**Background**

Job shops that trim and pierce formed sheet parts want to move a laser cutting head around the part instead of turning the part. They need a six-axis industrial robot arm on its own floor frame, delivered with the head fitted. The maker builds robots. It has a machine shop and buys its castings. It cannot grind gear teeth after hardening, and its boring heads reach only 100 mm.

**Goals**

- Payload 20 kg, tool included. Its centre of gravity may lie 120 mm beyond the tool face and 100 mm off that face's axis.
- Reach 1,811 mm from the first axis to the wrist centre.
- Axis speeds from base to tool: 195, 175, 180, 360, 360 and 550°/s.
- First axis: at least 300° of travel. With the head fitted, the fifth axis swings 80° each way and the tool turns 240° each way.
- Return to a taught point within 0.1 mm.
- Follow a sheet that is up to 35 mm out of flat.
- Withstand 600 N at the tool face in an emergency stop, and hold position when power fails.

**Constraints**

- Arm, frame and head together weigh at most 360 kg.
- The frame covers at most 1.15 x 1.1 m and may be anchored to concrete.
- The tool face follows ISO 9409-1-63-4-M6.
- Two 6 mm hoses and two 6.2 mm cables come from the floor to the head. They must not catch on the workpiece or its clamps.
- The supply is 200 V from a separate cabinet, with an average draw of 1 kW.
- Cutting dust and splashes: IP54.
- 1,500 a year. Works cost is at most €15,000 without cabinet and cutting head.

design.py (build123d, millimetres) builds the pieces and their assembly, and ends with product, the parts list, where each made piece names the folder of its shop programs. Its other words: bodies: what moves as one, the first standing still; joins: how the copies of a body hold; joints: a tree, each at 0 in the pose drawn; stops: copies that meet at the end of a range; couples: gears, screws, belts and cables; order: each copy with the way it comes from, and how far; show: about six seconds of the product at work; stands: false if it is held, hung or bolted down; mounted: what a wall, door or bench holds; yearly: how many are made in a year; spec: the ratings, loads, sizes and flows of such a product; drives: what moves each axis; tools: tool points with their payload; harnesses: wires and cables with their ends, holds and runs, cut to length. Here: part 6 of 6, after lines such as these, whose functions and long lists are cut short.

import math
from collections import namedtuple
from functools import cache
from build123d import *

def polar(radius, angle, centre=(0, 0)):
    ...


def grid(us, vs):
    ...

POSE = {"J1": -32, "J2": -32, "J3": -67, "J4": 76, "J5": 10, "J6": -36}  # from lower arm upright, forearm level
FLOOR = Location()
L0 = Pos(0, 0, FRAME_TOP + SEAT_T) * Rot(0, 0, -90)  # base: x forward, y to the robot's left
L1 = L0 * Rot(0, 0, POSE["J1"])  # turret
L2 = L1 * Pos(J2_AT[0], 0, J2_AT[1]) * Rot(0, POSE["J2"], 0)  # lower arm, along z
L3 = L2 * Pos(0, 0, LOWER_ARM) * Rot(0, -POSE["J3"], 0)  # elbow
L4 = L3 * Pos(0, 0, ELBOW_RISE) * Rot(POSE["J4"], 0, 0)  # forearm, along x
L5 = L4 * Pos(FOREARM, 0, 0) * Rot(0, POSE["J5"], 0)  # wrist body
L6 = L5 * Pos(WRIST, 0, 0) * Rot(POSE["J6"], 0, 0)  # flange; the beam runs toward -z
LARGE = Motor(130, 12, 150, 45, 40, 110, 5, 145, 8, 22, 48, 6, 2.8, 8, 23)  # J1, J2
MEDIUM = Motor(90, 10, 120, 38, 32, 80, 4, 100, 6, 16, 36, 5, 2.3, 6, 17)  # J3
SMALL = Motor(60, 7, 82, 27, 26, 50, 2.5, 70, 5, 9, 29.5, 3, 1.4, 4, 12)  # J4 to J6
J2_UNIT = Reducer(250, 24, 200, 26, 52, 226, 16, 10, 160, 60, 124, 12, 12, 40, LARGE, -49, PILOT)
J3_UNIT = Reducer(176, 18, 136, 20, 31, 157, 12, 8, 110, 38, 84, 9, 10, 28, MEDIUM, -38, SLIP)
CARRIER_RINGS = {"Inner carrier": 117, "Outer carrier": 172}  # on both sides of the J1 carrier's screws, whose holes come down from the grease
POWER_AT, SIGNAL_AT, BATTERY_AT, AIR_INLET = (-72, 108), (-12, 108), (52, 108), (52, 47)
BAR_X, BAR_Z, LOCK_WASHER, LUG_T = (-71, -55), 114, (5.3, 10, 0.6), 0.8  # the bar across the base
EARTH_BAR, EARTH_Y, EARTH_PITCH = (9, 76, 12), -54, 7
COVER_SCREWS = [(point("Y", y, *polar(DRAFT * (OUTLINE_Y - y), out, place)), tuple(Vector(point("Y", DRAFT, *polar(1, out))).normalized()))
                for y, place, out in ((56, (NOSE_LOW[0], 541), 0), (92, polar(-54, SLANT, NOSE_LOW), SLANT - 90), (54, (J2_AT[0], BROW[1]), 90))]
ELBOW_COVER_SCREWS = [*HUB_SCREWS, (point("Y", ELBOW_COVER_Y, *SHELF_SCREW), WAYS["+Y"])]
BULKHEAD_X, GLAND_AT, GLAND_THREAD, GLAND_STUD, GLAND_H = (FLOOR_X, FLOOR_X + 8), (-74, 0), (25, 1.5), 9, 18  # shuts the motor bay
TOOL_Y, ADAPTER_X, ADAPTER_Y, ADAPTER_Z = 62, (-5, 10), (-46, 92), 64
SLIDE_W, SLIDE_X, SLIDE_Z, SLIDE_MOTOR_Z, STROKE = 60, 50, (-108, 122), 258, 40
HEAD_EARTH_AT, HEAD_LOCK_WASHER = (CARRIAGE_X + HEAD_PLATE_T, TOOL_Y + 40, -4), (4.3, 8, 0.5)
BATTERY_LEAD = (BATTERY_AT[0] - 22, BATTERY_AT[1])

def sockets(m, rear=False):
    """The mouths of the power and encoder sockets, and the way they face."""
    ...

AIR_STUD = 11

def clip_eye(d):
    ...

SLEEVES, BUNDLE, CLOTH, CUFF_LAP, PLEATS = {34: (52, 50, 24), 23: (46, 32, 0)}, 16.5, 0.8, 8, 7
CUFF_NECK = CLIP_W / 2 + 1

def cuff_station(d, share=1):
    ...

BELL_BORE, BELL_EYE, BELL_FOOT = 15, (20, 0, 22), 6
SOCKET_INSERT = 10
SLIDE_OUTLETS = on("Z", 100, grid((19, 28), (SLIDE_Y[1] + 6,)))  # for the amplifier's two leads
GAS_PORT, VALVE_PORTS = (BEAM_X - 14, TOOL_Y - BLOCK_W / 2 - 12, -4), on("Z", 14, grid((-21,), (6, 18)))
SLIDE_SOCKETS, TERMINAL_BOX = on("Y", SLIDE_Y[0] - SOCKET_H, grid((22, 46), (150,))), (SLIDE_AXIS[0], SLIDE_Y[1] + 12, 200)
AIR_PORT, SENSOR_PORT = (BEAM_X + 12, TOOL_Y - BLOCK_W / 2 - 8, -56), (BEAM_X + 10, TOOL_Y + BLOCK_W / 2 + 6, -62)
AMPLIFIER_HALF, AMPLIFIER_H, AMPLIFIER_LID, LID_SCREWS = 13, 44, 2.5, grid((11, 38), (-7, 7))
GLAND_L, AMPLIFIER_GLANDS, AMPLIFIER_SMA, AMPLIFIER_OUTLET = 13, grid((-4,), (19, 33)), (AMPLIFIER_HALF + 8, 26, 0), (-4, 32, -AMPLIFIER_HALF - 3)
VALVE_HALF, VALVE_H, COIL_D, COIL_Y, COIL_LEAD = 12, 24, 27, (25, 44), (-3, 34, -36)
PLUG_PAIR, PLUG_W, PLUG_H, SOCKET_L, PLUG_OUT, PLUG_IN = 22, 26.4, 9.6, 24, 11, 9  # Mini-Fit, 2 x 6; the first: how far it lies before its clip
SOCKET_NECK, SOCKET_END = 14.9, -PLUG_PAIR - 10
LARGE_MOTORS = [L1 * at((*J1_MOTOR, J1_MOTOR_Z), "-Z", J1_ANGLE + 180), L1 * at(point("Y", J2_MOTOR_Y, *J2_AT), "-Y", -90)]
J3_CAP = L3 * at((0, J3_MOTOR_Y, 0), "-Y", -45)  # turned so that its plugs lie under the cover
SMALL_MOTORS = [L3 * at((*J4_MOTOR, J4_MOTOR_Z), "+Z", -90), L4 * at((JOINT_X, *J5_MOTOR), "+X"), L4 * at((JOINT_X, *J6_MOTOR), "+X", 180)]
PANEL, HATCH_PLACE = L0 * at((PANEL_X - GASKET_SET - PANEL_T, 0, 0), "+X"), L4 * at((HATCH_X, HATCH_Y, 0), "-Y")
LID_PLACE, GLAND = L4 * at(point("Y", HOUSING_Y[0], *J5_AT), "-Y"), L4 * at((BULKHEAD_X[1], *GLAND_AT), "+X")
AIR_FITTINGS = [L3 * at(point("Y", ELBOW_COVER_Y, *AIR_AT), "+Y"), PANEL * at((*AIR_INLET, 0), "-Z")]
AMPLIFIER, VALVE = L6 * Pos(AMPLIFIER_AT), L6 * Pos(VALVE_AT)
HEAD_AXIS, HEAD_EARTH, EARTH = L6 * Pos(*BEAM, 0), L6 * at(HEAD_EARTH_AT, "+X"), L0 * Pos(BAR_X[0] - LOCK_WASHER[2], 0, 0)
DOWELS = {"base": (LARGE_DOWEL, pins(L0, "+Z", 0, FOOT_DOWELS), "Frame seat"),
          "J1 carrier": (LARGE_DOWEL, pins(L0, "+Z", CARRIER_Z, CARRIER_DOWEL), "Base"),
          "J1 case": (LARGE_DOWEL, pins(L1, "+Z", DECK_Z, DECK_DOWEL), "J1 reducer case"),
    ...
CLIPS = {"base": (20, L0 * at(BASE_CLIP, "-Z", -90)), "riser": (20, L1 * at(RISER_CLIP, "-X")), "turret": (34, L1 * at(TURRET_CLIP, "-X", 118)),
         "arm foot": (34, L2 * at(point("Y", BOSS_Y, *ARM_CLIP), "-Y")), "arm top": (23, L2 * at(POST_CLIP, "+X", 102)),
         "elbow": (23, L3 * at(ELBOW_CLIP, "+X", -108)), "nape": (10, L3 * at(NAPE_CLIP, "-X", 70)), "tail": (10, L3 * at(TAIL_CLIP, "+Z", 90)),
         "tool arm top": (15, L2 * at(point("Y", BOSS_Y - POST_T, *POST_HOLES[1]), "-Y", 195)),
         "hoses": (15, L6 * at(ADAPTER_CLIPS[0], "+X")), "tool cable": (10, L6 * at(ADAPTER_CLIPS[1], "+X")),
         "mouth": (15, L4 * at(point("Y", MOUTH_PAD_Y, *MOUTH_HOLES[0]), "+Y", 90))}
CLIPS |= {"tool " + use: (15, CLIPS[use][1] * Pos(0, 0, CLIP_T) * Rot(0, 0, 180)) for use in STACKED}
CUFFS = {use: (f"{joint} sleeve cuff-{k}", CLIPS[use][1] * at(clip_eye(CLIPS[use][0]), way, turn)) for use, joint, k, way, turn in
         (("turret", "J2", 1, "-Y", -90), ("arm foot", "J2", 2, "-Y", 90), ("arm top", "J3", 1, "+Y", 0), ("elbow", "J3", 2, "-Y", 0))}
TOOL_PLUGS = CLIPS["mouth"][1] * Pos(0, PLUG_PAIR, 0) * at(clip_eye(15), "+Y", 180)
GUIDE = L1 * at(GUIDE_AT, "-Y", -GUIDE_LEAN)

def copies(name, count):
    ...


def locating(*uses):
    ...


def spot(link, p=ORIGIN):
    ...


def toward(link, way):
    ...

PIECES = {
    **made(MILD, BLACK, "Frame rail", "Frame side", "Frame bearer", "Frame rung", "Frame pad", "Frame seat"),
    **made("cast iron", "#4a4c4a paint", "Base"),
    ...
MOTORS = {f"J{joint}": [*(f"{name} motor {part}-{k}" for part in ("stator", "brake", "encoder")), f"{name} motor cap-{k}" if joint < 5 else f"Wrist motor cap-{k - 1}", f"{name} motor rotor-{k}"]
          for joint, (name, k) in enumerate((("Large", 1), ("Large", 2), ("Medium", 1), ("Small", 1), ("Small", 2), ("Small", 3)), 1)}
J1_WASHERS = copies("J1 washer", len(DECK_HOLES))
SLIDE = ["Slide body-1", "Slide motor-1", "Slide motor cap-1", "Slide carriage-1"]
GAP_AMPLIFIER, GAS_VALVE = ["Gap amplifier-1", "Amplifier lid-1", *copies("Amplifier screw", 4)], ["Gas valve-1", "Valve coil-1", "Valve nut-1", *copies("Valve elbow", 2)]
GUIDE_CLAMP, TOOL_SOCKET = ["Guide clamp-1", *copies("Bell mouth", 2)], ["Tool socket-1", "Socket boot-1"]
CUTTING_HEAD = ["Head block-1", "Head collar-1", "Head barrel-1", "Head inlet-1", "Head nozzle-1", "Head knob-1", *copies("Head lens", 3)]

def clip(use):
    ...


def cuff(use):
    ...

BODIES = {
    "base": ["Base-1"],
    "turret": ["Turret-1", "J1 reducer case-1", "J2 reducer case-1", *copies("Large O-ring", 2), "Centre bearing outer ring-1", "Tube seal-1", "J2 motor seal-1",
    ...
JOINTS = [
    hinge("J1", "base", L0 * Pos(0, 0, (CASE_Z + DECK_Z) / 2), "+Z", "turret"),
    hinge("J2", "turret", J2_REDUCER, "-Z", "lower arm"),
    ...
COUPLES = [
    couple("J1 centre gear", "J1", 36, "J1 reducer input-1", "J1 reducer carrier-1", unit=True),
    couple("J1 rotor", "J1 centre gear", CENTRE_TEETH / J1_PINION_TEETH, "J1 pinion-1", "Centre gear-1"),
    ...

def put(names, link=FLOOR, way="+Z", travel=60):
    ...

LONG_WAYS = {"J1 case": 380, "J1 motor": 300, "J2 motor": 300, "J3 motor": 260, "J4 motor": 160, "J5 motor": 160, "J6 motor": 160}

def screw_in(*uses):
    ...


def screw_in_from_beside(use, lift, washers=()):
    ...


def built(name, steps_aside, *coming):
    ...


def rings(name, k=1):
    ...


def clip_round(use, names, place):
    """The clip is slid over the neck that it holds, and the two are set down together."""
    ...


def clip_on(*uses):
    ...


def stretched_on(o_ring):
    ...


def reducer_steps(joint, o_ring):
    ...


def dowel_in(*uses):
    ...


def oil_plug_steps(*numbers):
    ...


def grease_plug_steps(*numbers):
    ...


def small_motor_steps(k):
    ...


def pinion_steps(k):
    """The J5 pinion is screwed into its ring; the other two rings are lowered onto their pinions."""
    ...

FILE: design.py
# liquid gasket goes on the flat joints that hold oil or shut the motor bay: both faces of the motor plates, the J6 retainer and the tool flange
WRIST_BODY_STEPS = [
    put("Wrist body-1"), put("Sleeve seal-1", L5, "+X"), *dowel_in("J5 hub", "retainer"),
    *built("flange", [put("Tool flange-1"), *dowel_in("flange"), put(rings("J6"), L5, "-X"),
                      *built("hollow gear", [put("Hollow mitre gear-1"), put("Hollow gear shim-1", L5, "+X")], L5, "-X"), *screw_in("flange")], L5, "+X", 80),
    *built("retainer", [put("J6 retainer-1"), put("Wrist seal-2", L5, "+X")], L5, "+X"), *screw_in("retainer"), put("Wrist liner-1", L5, "-X", 190),
    *built("J6 shaft", [put("J6 shaft-1"), *dowel_in("mitre driver", "J6 ring"), put("Mitre driver-1", L5, "+Y"), *screw_in("mitre driver"), put("J6 shaft shim-1", L5, "-Y"),
                        put("J5 hub-1", L5, "-Y", 80), put(rings("Mitre"), L5, "-Y"), stretched_on("Hub O-ring-1")], L5, "-Y"),
    *screw_in("J5 hub"),
]
WRIST_STEPS = [
    put("Wrist housing-1"), put("Wrist seal-1", L4, "+Y"), put(rings("J5"), L4, "-Y"), *screw_in("J5 bearing"),
    *built("wrist body", WRIST_BODY_STEPS, L4, "+Y"),
    put(["J5 ring shim-1", "Mitre bearing shim-1", "J6 shaft shim-2"], L4, "-Y"), put("J5 hypoid ring-1", L4, "-Y"), *screw_in("J5 ring"),
    *pinion_steps(2), *pinion_steps(3), *built("J6 ring", [put("J6 hypoid ring-1"), put(rings("Lid"), L4, "-Y")], L4, "-Y"), *screw_in("J6 ring"),
    *built("J5 drive shaft", [put("J5 drive shaft-1"), put("J5 first wheel-1", L4, "-X"), put(rings("Shaft", 1), L4, "-X"), put(rings("Shaft", 2), L4, "+X")], L4, "-X"),
    *dowel_in("wrist plate"), put("Wrist motor plate-1", L4, "-X"), *screw_in("wrist plate"), *small_motor_steps(2), *small_motor_steps(3),
]
FOREARM_STEPS = [
    put("Forearm-1"), *dowel_in("wrist unit"), *screw_in("forearm blanks"), put(["Port O-ring-3", "Root O-ring-1"], L4, "-X"),
    *built("spindle", [put("J4 spindle-1"), put(rings("J4"), L4, "-X", 120), *built("nose", [put("Elbow nose-1"), put("Nose seal-1", L4, "+X")], L4, "+X")], L4, "-X"),
    put("J4 ring shim-1", L4, "-X", 100), put("J4 hypoid ring-1", L4, "-X", 100), *screw_in("J4 ring"),
    *built("wrist", WRIST_STEPS, L4, "+X", 200), *screw_in_from_beside("wrist unit", 55, copies("Wrist washer", 4)),
    *built("lid", [put("Wrist lid-1"), stretched_on("Lid O-ring-1")], L4, "-Y"), *screw_in("lid"), *oil_plug_steps(4, 5),
]
ELBOW_STEPS = [
    put("Elbow housing-1"), put("J3 motor seal-1", L3, "-Y"), put("Tail seal-1", L3, "-X"), *grease_plug_steps(5, 6), *dowel_in("J3 case"),
    put("Sight glass-1", L3, "-Y", 25), put("Sight glass-2", L3, "+Y", 25),
    *built("J3 reducer", reducer_steps("J3", "J3 O-ring-1"), L3, "-Y"), *screw_in("J3 case"),
    put("J3 input O-ring-1", L3, "+Y"), put(MOTORS["J3"], L3, "+Y", 280), *screw_in("J3 motor", "J3 input"),
    put("Tail bracket-1", L3, "-X"), *screw_in("tail bracket"),
]
# The arm's harness is drawn in from the open base, motor plugs first and one by one: through the 62 mm cable tube, along the arm, through the 50 mm
# spindle and the 23.5 mm gland hole. The tool's lines are laid beside it. Only then are gland, clamps and boot closed round them, from the wrist down.
CLAMPING_STEPS = [
    {"put": ["Bay gland-1"], "path": [toward(L4, (30, 0, 0)), toward(L4, (0, -120, 0))]},
    *clip_on("tail"), put("Clip nut-1", L3, "-Z", 20), *clip_on("nape", "elbow", "tool arm top", "arm top"), put("Clip nut-2", L2, "-X", 20), *clip_on("arm foot", "turret"),
    put(GUIDE_CLAMP, GUIDE, "+Z", 20), *screw_in("guide clamp"), put("Clip nut-4", GUIDE, "-Z", 20),
    {"group": "boot", "steps": [put("Harness boot-1"), put("Boot clamp-1")]}, {"put": ["@boot"], "path": [toward(L1, (0, 0, 10)), toward(L1, (-160, -64, 0))]}, *clip_on("riser"),
]
# The lowest clamp is closed on the bracket outside the window, and the bracket is then screwed in through it.
BASE_CLOSING_STEPS = [
    *built("base clamp", [put("Base bracket-1"), *clip_on("base"), put("Clip nut-3", travel=20)], L0, "-X", 180), *screw_in("base bracket"), put("Panel gasket-1", L0, "-X"),
    *built("panel", [put("Connector panel-1"), put(["Power socket-1", "Signal socket-1", "Battery box-1", "Air fitting-2"], PANEL, "-Z"), *screw_in("sockets"),
                     put([*copies("Standoff", 4), "Thin nut-2"], PANEL), *screw_in("standoffs"), put("Junction board-1", PANEL), *screw_in("board")], PANEL, "-Z"), *screw_in("panel"),
]
ORDER = [
    put(copies("Frame pad", 4)), *[put(copies(*part), travel=100) for part in (("Frame rail", 2), ("Frame side", 2), ("Frame bearer", 2), ("Frame rung", 6), ("Frame seat", 1))],
    *dowel_in("base"),
    *built("base", [put("Base-1"), put(copies("Earth lock washer", 2), L0, "-X", 160), put("Earth bar-1", L0, "-X", 160), *screw_in("earth"), *dowel_in("J1 carrier"),
                    put("J1 stop block-1"), *screw_in("stop block")]),
    put(copies("Base washer", 4)), *screw_in("base"), put([f"{name} O-ring-1" for name in CARRIER_RINGS]),
    *built("J1 reducer", [*reducer_steps("J1", "Large O-ring-1"), *grease_plug_steps(1), *built("cable tube", [put("Cable tube-1"), stretched_on("Tube O-ring-1")], L0, "-Z", 150),
                          *screw_in("cable tube"), *dowel_in("J1 case")], L0, "+Z", 80), *screw_in("J1 carrier"),
    put("Centre gear-1"), *screw_in("centre gear"), put(rings("Centre")),
    *built("turret", [put("Turret-1"), put(["Tube seal-1", "J1 stop dog-1"], L1, "-Z", 90), put("J2 motor seal-1", L1, "-Y"), *grease_plug_steps(2), *screw_in("turret blank"),
                      *dowel_in("J2 case")], L1, "+Z", 100),
    put(J1_WASHERS, L1, "+Z", LONG_WAYS["J1 case"]), *screw_in("J1 case"), put("J1 motor O-ring-1"),
    *built("J1 motor", [put(MOTORS["J1"]), put("J1 pinion-1", L1, "-Z"), put("J1 pinion washer-1", L1, "-Z"), *screw_in("J1 pinion")], L1, "+Z", 350), *screw_in("J1 motor"),
    *built("J2 reducer", reducer_steps("J2", "Large O-ring-2"), L1, "-Y"), *screw_in("J2 case"),
    put("J2 input O-ring-1", L1, "+Y"), put(MOTORS["J2"], L1, "+Y", 220), *screw_in("J2 motor", "J2 input"),
    put("Eyebolt-1", travel=25), *oil_plug_steps(1), put("Guide bracket-1", travel=20), *screw_in("guide bracket"),
    *built("lower arm", [put("Lower arm-1"), put(["J2 buffer-1", "J3 stop pin-1", *copies("Port O-ring", 2)], L2, "+Y", 80), *dowel_in("J2 carrier", "J3 carrier")], L2, "-Y", 120),
    put(copies("J2 washer", J2_UNIT.out_count), L2, "-Y"), *screw_in("J2 carrier"),
    *built("elbow", ELBOW_STEPS, L3, "+Y"), put(copies("J3 washer", J3_UNIT.out_count), L2, "-Y"), *screw_in("J3 carrier"),
    *grease_plug_steps(3, 4), put("Sleeve bracket-1", L2, "-Y"), *screw_in("sleeve bracket"),
    *built("J4 drive", [put("J4 gear case-1"), *pinion_steps(1), *dowel_in("J4 plate"), put("J4 motor plate-1", L3, "-Z"), *screw_in("J4 plate", "gear case blank"), *oil_plug_steps(3),
                        *small_motor_steps(1), put("Cartridge O-ring-1", L3, "+Z", 120)], L3, "-Z", 130), *screw_in("J4 case"),
    put("Nose O-ring-1", L3, "+X"), *built("forearm", FOREARM_STEPS, L3, "+X", 130), *screw_in_from_beside("nose", 63), *oil_plug_steps(2),
    *built("slide", [put("Tool adapter-1"), put("Adapter liner-1", L6, "-X"), *dowel_in("adapter", "slide"),
                     put(SLIDE, L6, "+X"), *screw_in("slide")], L6, "+X"), *screw_in("adapter"),
    put(GAP_AMPLIFIER, L6, "+Y"), put(GAS_VALVE, L6, "+Y"), *screw_in("fittings"),
    *built("head", [put(CUTTING_HEAD), put("Head plate-1", L6, "-X"), *screw_in("head")], L6, "+X"), *screw_in("head plate"),
    put("Head lock washer-1", L6, "+X", 20), *screw_in("head earth"),
    *clip_round("mouth", TOOL_SOCKET, TOOL_PLUGS), *screw_in("clip mouth"), put("Tool plug-1", L4, "+X", 15), *clip_on("hoses", "tool cable"), *CLAMPING_STEPS, *BASE_CLOSING_STEPS,
    put("Shoulder cover-1", L1, "+Y", 250), *[put(f"Cover screw-{k}", L1, out, 25) for k, (_, out) in enumerate(COVER_SCREWS, 1)],
    put("Cable cover-1", L2, "-Y"), *screw_in("cable cover front", "cable cover back"),
    *built("elbow cover", [put("Elbow cover-1"), put(["Blanking cap-1", "Air fitting-1"], L3, "+Y"), put("Thin nut-1", L3, "-Y")], L3, "+Y", 260),
    *[put(f"Cover screw-{k}", L3, out, 25) for k, (_, out) in enumerate(ELBOW_COVER_SCREWS, 4)],
    put("Hatch gasket-1", L4, "-Y"), put("Forearm hatch-1", L4, "-Y"), *screw_in("hatch"),
]

# MAG fillet welds
WELDS = [*grid(copies("Frame rail", 2), copies("Frame side", 2) + copies("Frame bearer", 2)), *grid(["Frame seat-1"], copies("Frame bearer", 2)),
         *grid(["Frame bearer-1"], copies("Frame rung", 4)), *grid(["Frame bearer-2"], copies("Frame rung", 6)[2:]),
         *grid(["Frame side-2"], copies("Frame rung", 2)), *grid(["Frame side-1"], copies("Frame rung", 6)[4:]),
         *[(f"Frame pad-{k + 1}", f"Frame rail-{k % 2 + 1}") for k in range(4)]]
PRESSED = [("Tube seal-1", "Turret-1"), ("J2 motor seal-1", "Turret-1"), ("J3 motor seal-1", "Elbow housing-1"), ("Tail seal-1", "Elbow housing-1"), ("Nose seal-1", "Elbow nose-1"),
           ("Wrist seal-1", "Wrist housing-1"), ("Wrist seal-2", "J6 retainer-1"), ("Sleeve seal-1", "Wrist body-1"), ("J5 first wheel-1", "J5 drive shaft-1"),
           ("Centre bearing inner ring-1", "Centre gear-1"), *grid(copies("Shaft bearing inner ring", 2), ["J5 drive shaft-1"]), ("Wrist liner-1", "Hollow mitre gear-1"), ("Harness boot-1", "Turret-1"),
           ("Adapter liner-1", "Tool adapter-1"), ("Lid bearing inner ring-1", "J6 hypoid ring-1"), ("J1 stop dog-1", "Turret-1"), ("J3 stop pin-1", "Lower arm-1"),
           ("Needle bearing cup-1", "J4 gear case-1"), *grid(["Needle bearing cup-2", "Needle bearing cup-3"], ["Wrist housing-1"]),
           *[(dowel, f"{piece}-1") for use, (_, _, *pieces) in DOWELS.items() for dowel, piece in grid(locating(use), pieces)]]


# ---------------------------------------------------------------- wiring
# The controller stands in a cabinet of its own, and its two cables plug into the base's sockets. It holds the six-axis servo amplifier,
# the fuses, the brake outputs and the stop circuit: the stop button opens the amplifier's contactors and lets all brakes fall.
#   200 V three-phase from the amplifier, power socket, three loose cores a motor: J1 and J2 13.6 A (peak 35), J3 6 A (14), J4 to J6 2.2 A (6)
#   90 V from the brake outputs, 0.4 A a brake, two more cores
#   earth from the power socket's leading PE contact and shell to the earth bar on the base, and from there one core to each motor
#   5 V, 0.9 A, from the controller's encoder inputs: signal socket, junction board, one screened cable an encoder;
#     each screen's drain wire goes through the board to the panel and to two contacts of the signal socket
#   6 V, under 1 mA, from the battery box through the board's fuse and diode: keeps the encoders' count
#   200 V 1.5 A and 24 V 0.5 A from the height controller, tool cables and plug pair: slide motor, and through the slide gap amplifier and gas valve
#   air, 0.5 MPa, for a gripper: one hose from the base's panel to the elbow cover
def encoder_nets(k):
    return ["+5V", "0V", f"J{k} DATA+", f"J{k} DATA-", "BACKUP", "SCREEN"]


SIGNAL_NETS = ["+5V", "0V", "+5V", "0V", *[net for k in range(1, 7) for net in encoder_nets(k)[2:4]], "SCREEN", "SCREEN"]
COLOURS = ["red", "black", "white", "blue", "yellow", "grey"]


def end(copy, by, link, place, way, **ways):
    return {"on": copy, "by": by, "at": spot(link, place), "out": toward(link, way), **{word: toward(link, w) for word, w in ways.items()}}


def held(*uses):
    return {use: {"by": clip(use), "at": spot(place, clip_eye(d)), "along": toward(place, "+Y"), "after": clip(use)} for use, (d, place) in CLIPS.items() if use in uses}


def led(link, *places):
    return [spot(link, p) for p in places]


# place, size, power plug, mm2, amps, and the way an angled plug's cable leaves
FEEDS = {**{k: (place, LARGE, "M23 6", 2.5, 13.6, "+Z") for k, place in enumerate(LARGE_MOTORS, 1)}, 3: (J3_CAP, MEDIUM, "M17 6", 0.75, 6, "+Z"),
         **{k: (place, SMALL, "M12 power 6", 0.5, 2.2, "+Z" if k == 4 else None) for k, place in enumerate(SMALL_MOTORS, 4)}}
# contacts of U, V, W, earth, brake + and brake - in the standard 5 + PE inserts; the earth contact leads and is bonded to the shell, and in M23 it has the place of number 3
POWER_PINS = {"M23 6": (1, 2, 6, "PE", 4, 5), **dict.fromkeys(("M17 6", "M12 power 6"), (1, 2, 3, "PE", 4, 5))}


def motor_ends(k):
    place, m, plug, _, _, angled = FEEDS[k]
    mouths, way = sockets(m, rear=k > 4)
    return {f"{name} {k}": end(MOTORS[f"J{k}"][-2], by, place, mouth, way, **({"exit": angled} if angled else {})) | {"keyed": f"label J{k}"}
            for name, by, mouth in zip(("motor", "encoder"), (plug, "M12 6"), mouths)}


def motor_wires(k):
    """Fine-stranded single cores, which bear the twist of J1 and J4 that a jacketed cable would not."""
    plug, mm2, amps = FEEDS[k][2:5]
    u, v, w, earth, plus, minus = POWER_PINS[plug]
    live = [(u, "U", mm2, "brown", amps), (v, "V", mm2, "black", amps), (w, "W", mm2, "grey", amps), (plus, "BRAKE+", 0.5, "white", 0.4), (minus, "BRAKE-", 0.5, "blue", 0.4)]
    return [*[[f"J{k} {net}", f"power.{contact}", f"motor {k}.{pin}", f"{size} mm2 {colour} PTFE flex", load] for contact, (pin, net, size, colour, load) in enumerate(live, 5 * k - 4)],
            ["PE", f"earth.{k + 1}", f"motor {k}.{earth}", f"{mm2} mm2 green-yellow PTFE flex"]]


def encoder_cable(k):
    return {"kind": "6x0.14 screened robot cable", "d": 4.4, "from": f"board {k}", "to": f"encoder {k}",  # thin-walled; the sixth core is the screen's drain wire
            "cores": [[net, str(pin), str(pin), colour, 0.15 * (net != "SCREEN")] for pin, (net, colour) in enumerate(zip(encoder_nets(k), COLOURS), 1)]}


def to_motor(k, hold, lengths, link, *places):
    power, encoder = ([hold, length, *led(link, *places), f"{name} {k}"] for name, length in zip(("motor", "encoder"), lengths))
    return [{"via": power, "cover": "sleeve"}, encoder]


ARM_HARNESS = {
    "name": "Arm", "after": "Oil plug-2",
    "ends": {"power": end("Power socket-1", "lead", PANEL, (*POWER_AT, SOCKET_INSERT), "+Z", row="+Y") | {"fitted_in_place": True},  # its crimp contacts click in last
             "earth": end("Earth bar-1", "ferrule", EARTH, (-EARTH_BAR[0] / 2, EARTH_Y, BAR_Z - EARTH_BAR[2] / 2), "-Z", row="+Y") | {"pitch": EARTH_PITCH},
             **{name: end(f"Air fitting-{k}", "fitting", AIR_FITTINGS[k - 1], (0, 0, -AIR_STUD), "-Z") for k, name in enumerate(("air outlet", "air inlet"), 1)},
             **{f"board {k}": {"board": "Junction board-1", "ref": f"J{k}", "keyed": f"label J{k}"} for k in FEEDS}, **{name: e for k in FEEDS for name, e in motor_ends(k).items()}},
    "holds": held("riser", "nape", "tail") | {
        **{use: {"by": name, "at": spot(hem, (0, 0, CUFF_LAP / 2)), "along": toward(hem, "+Z"), "after": name}
           for use, (name, place) in CUFFS.items() for hem in [place * cuff_station(CLIPS[use][0])]},
        "elbow clip": held("elbow")["elbow"] | {"by": CUFFS["elbow"][0]},
        "base": held("base")["base"] | {"after": "@base clamp"},
        "forearm": {"by": "Bay gland-1", "at": spot(GLAND, (0, 0, GLAND_H / 2)), "along": toward(GLAND, "+Z"), "after": "Bay gland-1"}},

    "runs": [{"via": ["power", 220, "base"], "cover": "ties"}, ["earth", 105, "base"], *[[f"board {k}", 195, "base"] for k in FEEDS],
             ["air inlet", 185, "base"], ["base", 520, *led(L0, (0, 0, 40), (48, 0, 90), (12, 0, 190), (0, 0, 390)), "riser"],
             *to_motor(1, "riser", (155, 165), L1),
             *to_motor(2, "riser", (325, 320), L1, (35, 0, 488), (70, 10, 450), (110, 45, 425)),
             {"via": ["riser", 316, *led(L1, (-15, 0, 485), (-65, -5, 475), (-98, -45, 405), (-97, -110, 368)), spot(CUFFS["turret"][1]), "turret"], "cover": "sleeve"},
             {"via": ["turret", 470, *led(L1, (-55, -275, 295), (10, -295, 335), (55, -295, 440)), "arm foot"], "cover": f"grey sleeve {SLEEVES[34][0]}"},
             {"via": ["arm foot", 760, spot(CUFFS["arm foot"][1]), *led(L2, (15, -243, 220), (15, -243, 620), (19, -238, 725), (15, -224, 765)), spot(CUFFS["arm top"][1]), "arm top"], "cover": "sleeve"},
             {"via": ["arm top", 490, *led(L2, (30, -355, 745), (80, -355, 680), (125, -295, 650), (125, -200, 672)), "elbow"], "cover": f"grey sleeve {SLEEVES[23][0]}"},
             ["elbow", CUFF_NECK + SLEEVES[23][1] + CUFF_LAP / 2, "elbow clip"],
             *to_motor(3, "elbow clip", (190, 205), L3, (95, 8, -10)),
             *to_motor(4, "elbow clip", (104, 110), L3, (128, -12, 15)), ["elbow clip", 225, *led(L3, (145, 10, 36), (153, 45, 44), (153, 85, 46)), "air outlet"],
             {"via": ["elbow clip", 345, *led(L3, (80, 15, 30), (64, 75, 32), (56, 104, 70), (50, 114, 130)), "nape",
                      205, *led(L3, (5, 30, 190), (-25, 18, 225)), "tail"], "cover": "sleeve"},
             {"via": ["tail", 490, *led(L4, (120, -8, 0), (230, -12, 0), (320, -30, 50)), "forearm"], "cover": "sleeve"},
             *to_motor(5, "forearm", (82, 70), L4), *to_motor(6, "forearm", (82, 70), L4)],
    "wires": [["PE", "power.PE", "earth.1", "2.5 mm2 green-yellow flex"], *[wire for k in FEEDS for wire in motor_wires(k)]],
    "cables": [*map(encoder_cable, FEEDS), {"kind": "black PU hose 6x4", "d": 6, "from": "air inlet", "to": "air outlet"}],
}
PANEL_HARNESSES = [
    {"name": "Signal", "after": "Junction board-1",
     "ends": {"socket": end("Signal socket-1", "lead", PANEL, (*SIGNAL_AT, SOCKET_INSERT), "+Z", row="+Y"), "board": {"board": "Junction board-1", "ref": "J7"}},
     "runs": [{"via": ["socket", 140, *led(PANEL, (15, 90, 62)), "board"], "cover": "twisted"}],
     "wires": [[net, f"socket.{pin}", f"board.{pin}", f"AWG24 {COLOURS[(pin - 1) % 2 + 2 * (pin > 4)]}", 0.45 if pin < 5 else 0.02] for pin, net in enumerate(SIGNAL_NETS, 1)]},
    {"name": "Battery", "after": "Junction board-1",
     "ends": {"box": end("Battery box-1", "lead", PANEL, (*BATTERY_LEAD, 0), "+Z", row="+Y"), "board": {"board": "Junction board-1", "ref": "J8"}},
     "runs": [{"via": ["box", 115, *led(PANEL, (16, 118, 10), (4, 132, 22), (22, 146, 48)), "board"], "cover": "twisted"}],
     "wires": [["CELLS", "box.1", "board.1", "AWG24 red", 0.001], ["0V", "box.2", "board.2", "AWG24 black", 0.001]]},
]
SLIDE_PLUGS, SLIDE_PINS = ("slide signals", "slide power"), (*range(1, 7), *POWER_PINS["M12 power 6"])
TOOL_NETS = [("+24V", 0.5), ("0V", 0.5), ("GAP", 0.02), ("GAS", 0.13), ("SLIDE DATA+", 0.02), ("SLIDE DATA-", 0.02),
             *[(f"SLIDE {net}", 1.5) for net in "UVW"], ("PE", 0), ("SLIDE BRAKE+", 0.3), ("SLIDE BRAKE-", 0.3)]


def cores(nets, first=0):
    return [[net, str(first + pin), str(first + pin), "green-yellow" if net == "PE" else COLOURS[(pin - 1) % 6] + " 0.34 mm2" * ("BRAKE" in net), amps]
            for pin, (net, amps) in enumerate(nets, 1)]


def jumper(name, first, second, length, places, **cable):
    return {"name": name, "ends": {"a": first, "b": second}, "runs": [["a", length, *led(L6, *places), "b"]], "cables": [{"from": "a", "to": "b", **cable}]}


# The tool's lines come from the floor in a loop that follows J1. A bell-mouthed clamp on the turret takes its pull, so that the loop over J2 hangs slack.
# The two cables end at a plug pair in the forearm's mouth; from there loose cores, which bear the twist of J6, pass the wrist.
TOOL_HARNESSES = [
    {"name": "Tool lines", "after": "@head",
     "ends": {"supply": {"by": "open", "at": [-560, -60, 10], "out": [0.2, 1, 0.3]},
              "socket": end("Socket boot-1", "lead", TOOL_PLUGS, (0, 0, SOCKET_END), "-Z", row="+X") | {"fitted_in_place": True},  # its crimp pins click in last
              **{name: end(f"Valve elbow-{k}", "fitting", VALVE, VALVE_PORTS[k - 1], "+Z") for k, name in enumerate(("valve inlet", "valve outlet"), 1)},
              "gas": end("Head block-1", "fitting", L6, GAS_PORT, "-Y"), "air": end("Head block-1", "fitting", L6, AIR_PORT, "+Z")},
     "holds": {**held("tool arm foot", "tool arm top", "tool tail", "hoses"),
               "guide": {"by": "Guide clamp-1", "at": spot(GUIDE, BELL_EYE), "along": toward(GUIDE, "+Y"), "after": "Guide clamp-1"},
               "motor back": {"by": "tape", "on": "Slide motor-1", "at": spot(L6, (-0.5, TOOL_Y + 12, 150)), "along": toward(L6, "+Z")},
               "motor": {"by": "tape", "on": "Slide motor-1", "at": spot(L6, (72, TOOL_Y, 224)), "along": toward(L6, (0, 1, 0.4))}},
     "runs": [["supply", 1280, *led(FLOOR, (-500, 60, 85), (-470, 250, 85), (-380, 300, 90), (-300, 200, 110)), *led(L1, (30, -260, 120)), "guide",
               400, *led(L1, (40, -245, 480)), "tool arm foot"],
              {"via": ["tool arm foot", 562, *led(L2, (-19, -241, 220), (-19, -241, 630)), "tool arm top"], "cover": "ties"},
              ["tool arm top", 615, *led(L2, (-35, -241, 820), (-20, -204, 912), (20, -140, 930), (150, -40, 950)), "tool tail"],
              {"via": ["tool tail", 668, *led(L4, (120, 8, -10), (230, 8, -12), (450, 10, -40)), "socket"], "cover": "sleeve"},
              # the hoses pass the hollow wrist, with their slack before it
              ["tool tail", 1075, *led(L4, (120, 10, 8), (230, 14, 6), (605, 30, -16), (679, 32, 41), (760, 28, 80)), *led(L6, (-90, 2, 14), (-45, 10, 2), (0, 12, 0)), "hoses"],
              ["hoses", 310, *led(L6, (-5, 25, 130), (-10, 80, 190), (30, 112, 232)), "motor"],
              ["hoses", 250, *led(L6, (10, 18, 88), (-4, 42, 106), (-6, 72, 88), (-4, 97, 30)), "valve inlet"],
              ["valve outlet", 223, *led(L6, (4, 100, 50)), "motor back", 182, *led(L6, (0, 86, 200), (30, 108, 230)), "motor"],
              ["motor", 385, *led(L6, (75, -45, 121), (75, -84, 45)), "gas"], ["motor", 320, *led(L6, (82, 0, 150), (98, 12, 70)), "air"]],
     "cables": [*[{"kind": size + " robot cable", "d": 6.2, "from": "supply", "to": "socket", "cores": cores(TOOL_NETS[k:k + 6], k)}  # thin-walled ETFE cores
                  for k, size in zip((0, 6), ("6x0.25 screened", "4x0.75+2x0.34"))],
                *[{"kind": "blue PU hose 6x4", "d": 6, "from": source, "to": port} for source, port in (("supply", "valve inlet"), ("valve outlet", "gas"), ("supply", "air"))]]},
    {"name": "Tool lead", "after": "@head",
     "ends": {"plug": end("Tool socket-1", "Mini-Fit 2x6", TOOL_PLUGS, (0, 0, SOCKET_L + PLUG_OUT), "+Z", row="+X") | {"drawn": "Tool plug-1"},
              **{name: end("Slide motor-1", plug, L6, mouth, "-Y", exit="-Z") for name, plug, mouth in zip(SLIDE_PLUGS, ("M12 6", "M12 power 6"), SLIDE_SOCKETS)}},
     "holds": held("tool cable"),
     "runs": [{"via": ["plug", 320, *led(L4, (785, -12, -40)), *led(L6, (-90, -2, -14), (-45, -11, -7), (0, -13, -3)), "tool cable"], "cover": "grey sleeve 8"},
              *[{"via": ["tool cable", length, name], "cover": "sleeve"} for name, length in zip(SLIDE_PLUGS, (95, 100))]],
     "wires": [[net, f"plug.{k + 1}", f"{SLIDE_PLUGS[k // 6]}.{SLIDE_PINS[k]}", f"{0.5 if k > 5 else 0.25} mm2 {'green-yellow' if net == 'PE' else COLOURS[k % 6]} PTFE flex", amps]
               for k, (net, amps) in enumerate(TOOL_NETS)]},
    {"name": "Head earth",
     "ends": {"box": end("Slide motor-1", "lead", L6, TERMINAL_BOX, "+Y"), "plate": end("Head lock washer-1", "ring M4", HEAD_EARTH, (0, 0, HEAD_LOCK_WASHER[2]), (*polar(1, 70), 0), row="+Z")},
     "runs": [{"via": ["box", 232, *led(L6, (38, 128, 175), (56, 132, 105), (68, 120, 45)), "plate"], "cover": "white sleeve 3"}],
     "wires": [["PE", "box.1", "plate.1", "0.75 mm2 green-yellow flex"]]},
    *[jumper("Amplifier " + name, end("Slide body-1", "lead", L6, outlet, "-Z"), end("Gap amplifier-1", "lead", AMPLIFIER, (*gland, AMPLIFIER_HALF + GLAND_L), "+Z"),
             length, [], kind="2x0.14 cable", cores=cores(nets))
      for name, outlet, gland, length, nets in zip(("supply", "signals"), SLIDE_OUTLETS, AMPLIFIER_GLANDS, (68, 75), (TOOL_NETS[:2], TOOL_NETS[2:4]))],
    jumper("Sensor", end("Amplifier lid-1", "SMA", AMPLIFIER, AMPLIFIER_SMA, "+X", exit="-Z"), end("Head block-1", "SMA", L6, SENSOR_PORT, "+Y"),
           140, [(62, 124, -40), (90, 146, -66)], kind="white coax", d=3, amps=0.01),
    {"name": "Valve", "ends": {"a": end("Gap amplifier-1", "lead", AMPLIFIER, AMPLIFIER_OUTLET, "-Z"), "b": end("Valve coil-1", "lead", VALVE, COIL_LEAD, "-Z")},
     "runs": [{"via": ["a", 130, *led(VALVE, (-18, 34, 8), (-18, 34, -35), (-8, 34, -46)), "b"], "cover": "twisted"}],
     "wires": [[net, f"a.{pin}", f"b.{pin}", f"AWG24 {colour}", 0.13] for pin, (net, colour) in enumerate((("GAS", "red"), ("0V", "black")), 1)]},
]

product = {
    "name": "Six-axis hollow-wrist robot arm, 20 kg, with laser cutting head",
    "yearly": 1500,
    "pieces": PIECES,
    "bodies": BODIES,
    "joins": [[*pair, "weld"] for pair in WELDS] + [[*pair, "press"] for pair in PRESSED] + [["Boot clamp-1", "Harness boot-1", "clamp"], ["Blanking cap-1", "Elbow cover-1", "snap"], ["Tool plug-1", "Tool socket-1", "snap"]]
    + [[clip(use), *cuff(use), "clamp"] for use in CUFFS] + [[clip("mouth"), "Socket boot-1", "clamp"]],
    "joints": JOINTS,
    "stops": [{"joint": "height", "at": end * STROKE / 2, "between": ["Slide carriage-1", "Slide body-1"]} for end in (-1, 1)],
    "couples": COUPLES,
    "drives": [*[{"joint": joint, "by": [MOTORS[joint][0], MOTORS[joint][-1]], "rated": rated, "peak": peak, "speed": speed, "brake": True, **({"with": "J5"} if joint == "J6" else {})}
                 for joint, rated, peak, speed in (("J1", 930, 2400, 195), ("J2", 1160, 3000, 175), ("J3", 412, 1020, 180), ("J4", 64, 170, 360), ("J5", 66, 170, 360), ("J6", 29, 73, 550))],
               {"joint": "height", "by": ["Slide body-1", "Slide carriage-1"], "rated": 600, "peak": 1500, "speed": 250, "brake": True}],
    "tools": [{"on": "Tool flange-1", "at": spot(L6), "payload_kg": 20}],  # slide and cutting head take up 6 kg of it
    "order": ORDER,
    "harnesses": [ARM_HARNESS, *PANEL_HARNESSES, *TOOL_HARNESSES],
    "show": [{"move": dict(zip((*POSE, "height"), values)), "seconds": seconds} for seconds, *values in (
        (1.5, 0, 57, 52, 14, -10, -54, -20), (0.5, 0, 57, 52, 14, -10, -54, 20), (1.5, 64, 57, 52, 14, -10, -54, 20), (1.5, 0, 0, 0, 0, 0, 0, 0))],
    "stands": False,
    "mounted": copies("Frame pad", 4),
    # grams: the arm's 250 kg, and an estimate of 70 kg for the frame and 6 kg for the tool; the load is the payload at 3 g
    "spec": {"grams": 326000, "volts": 200, "watts": 1000, "ip": 54, "loads": [{"on": "Tool flange-1", "newtons": 600, "way": [0, 0, -1], "at": spot(L6)}]},
}
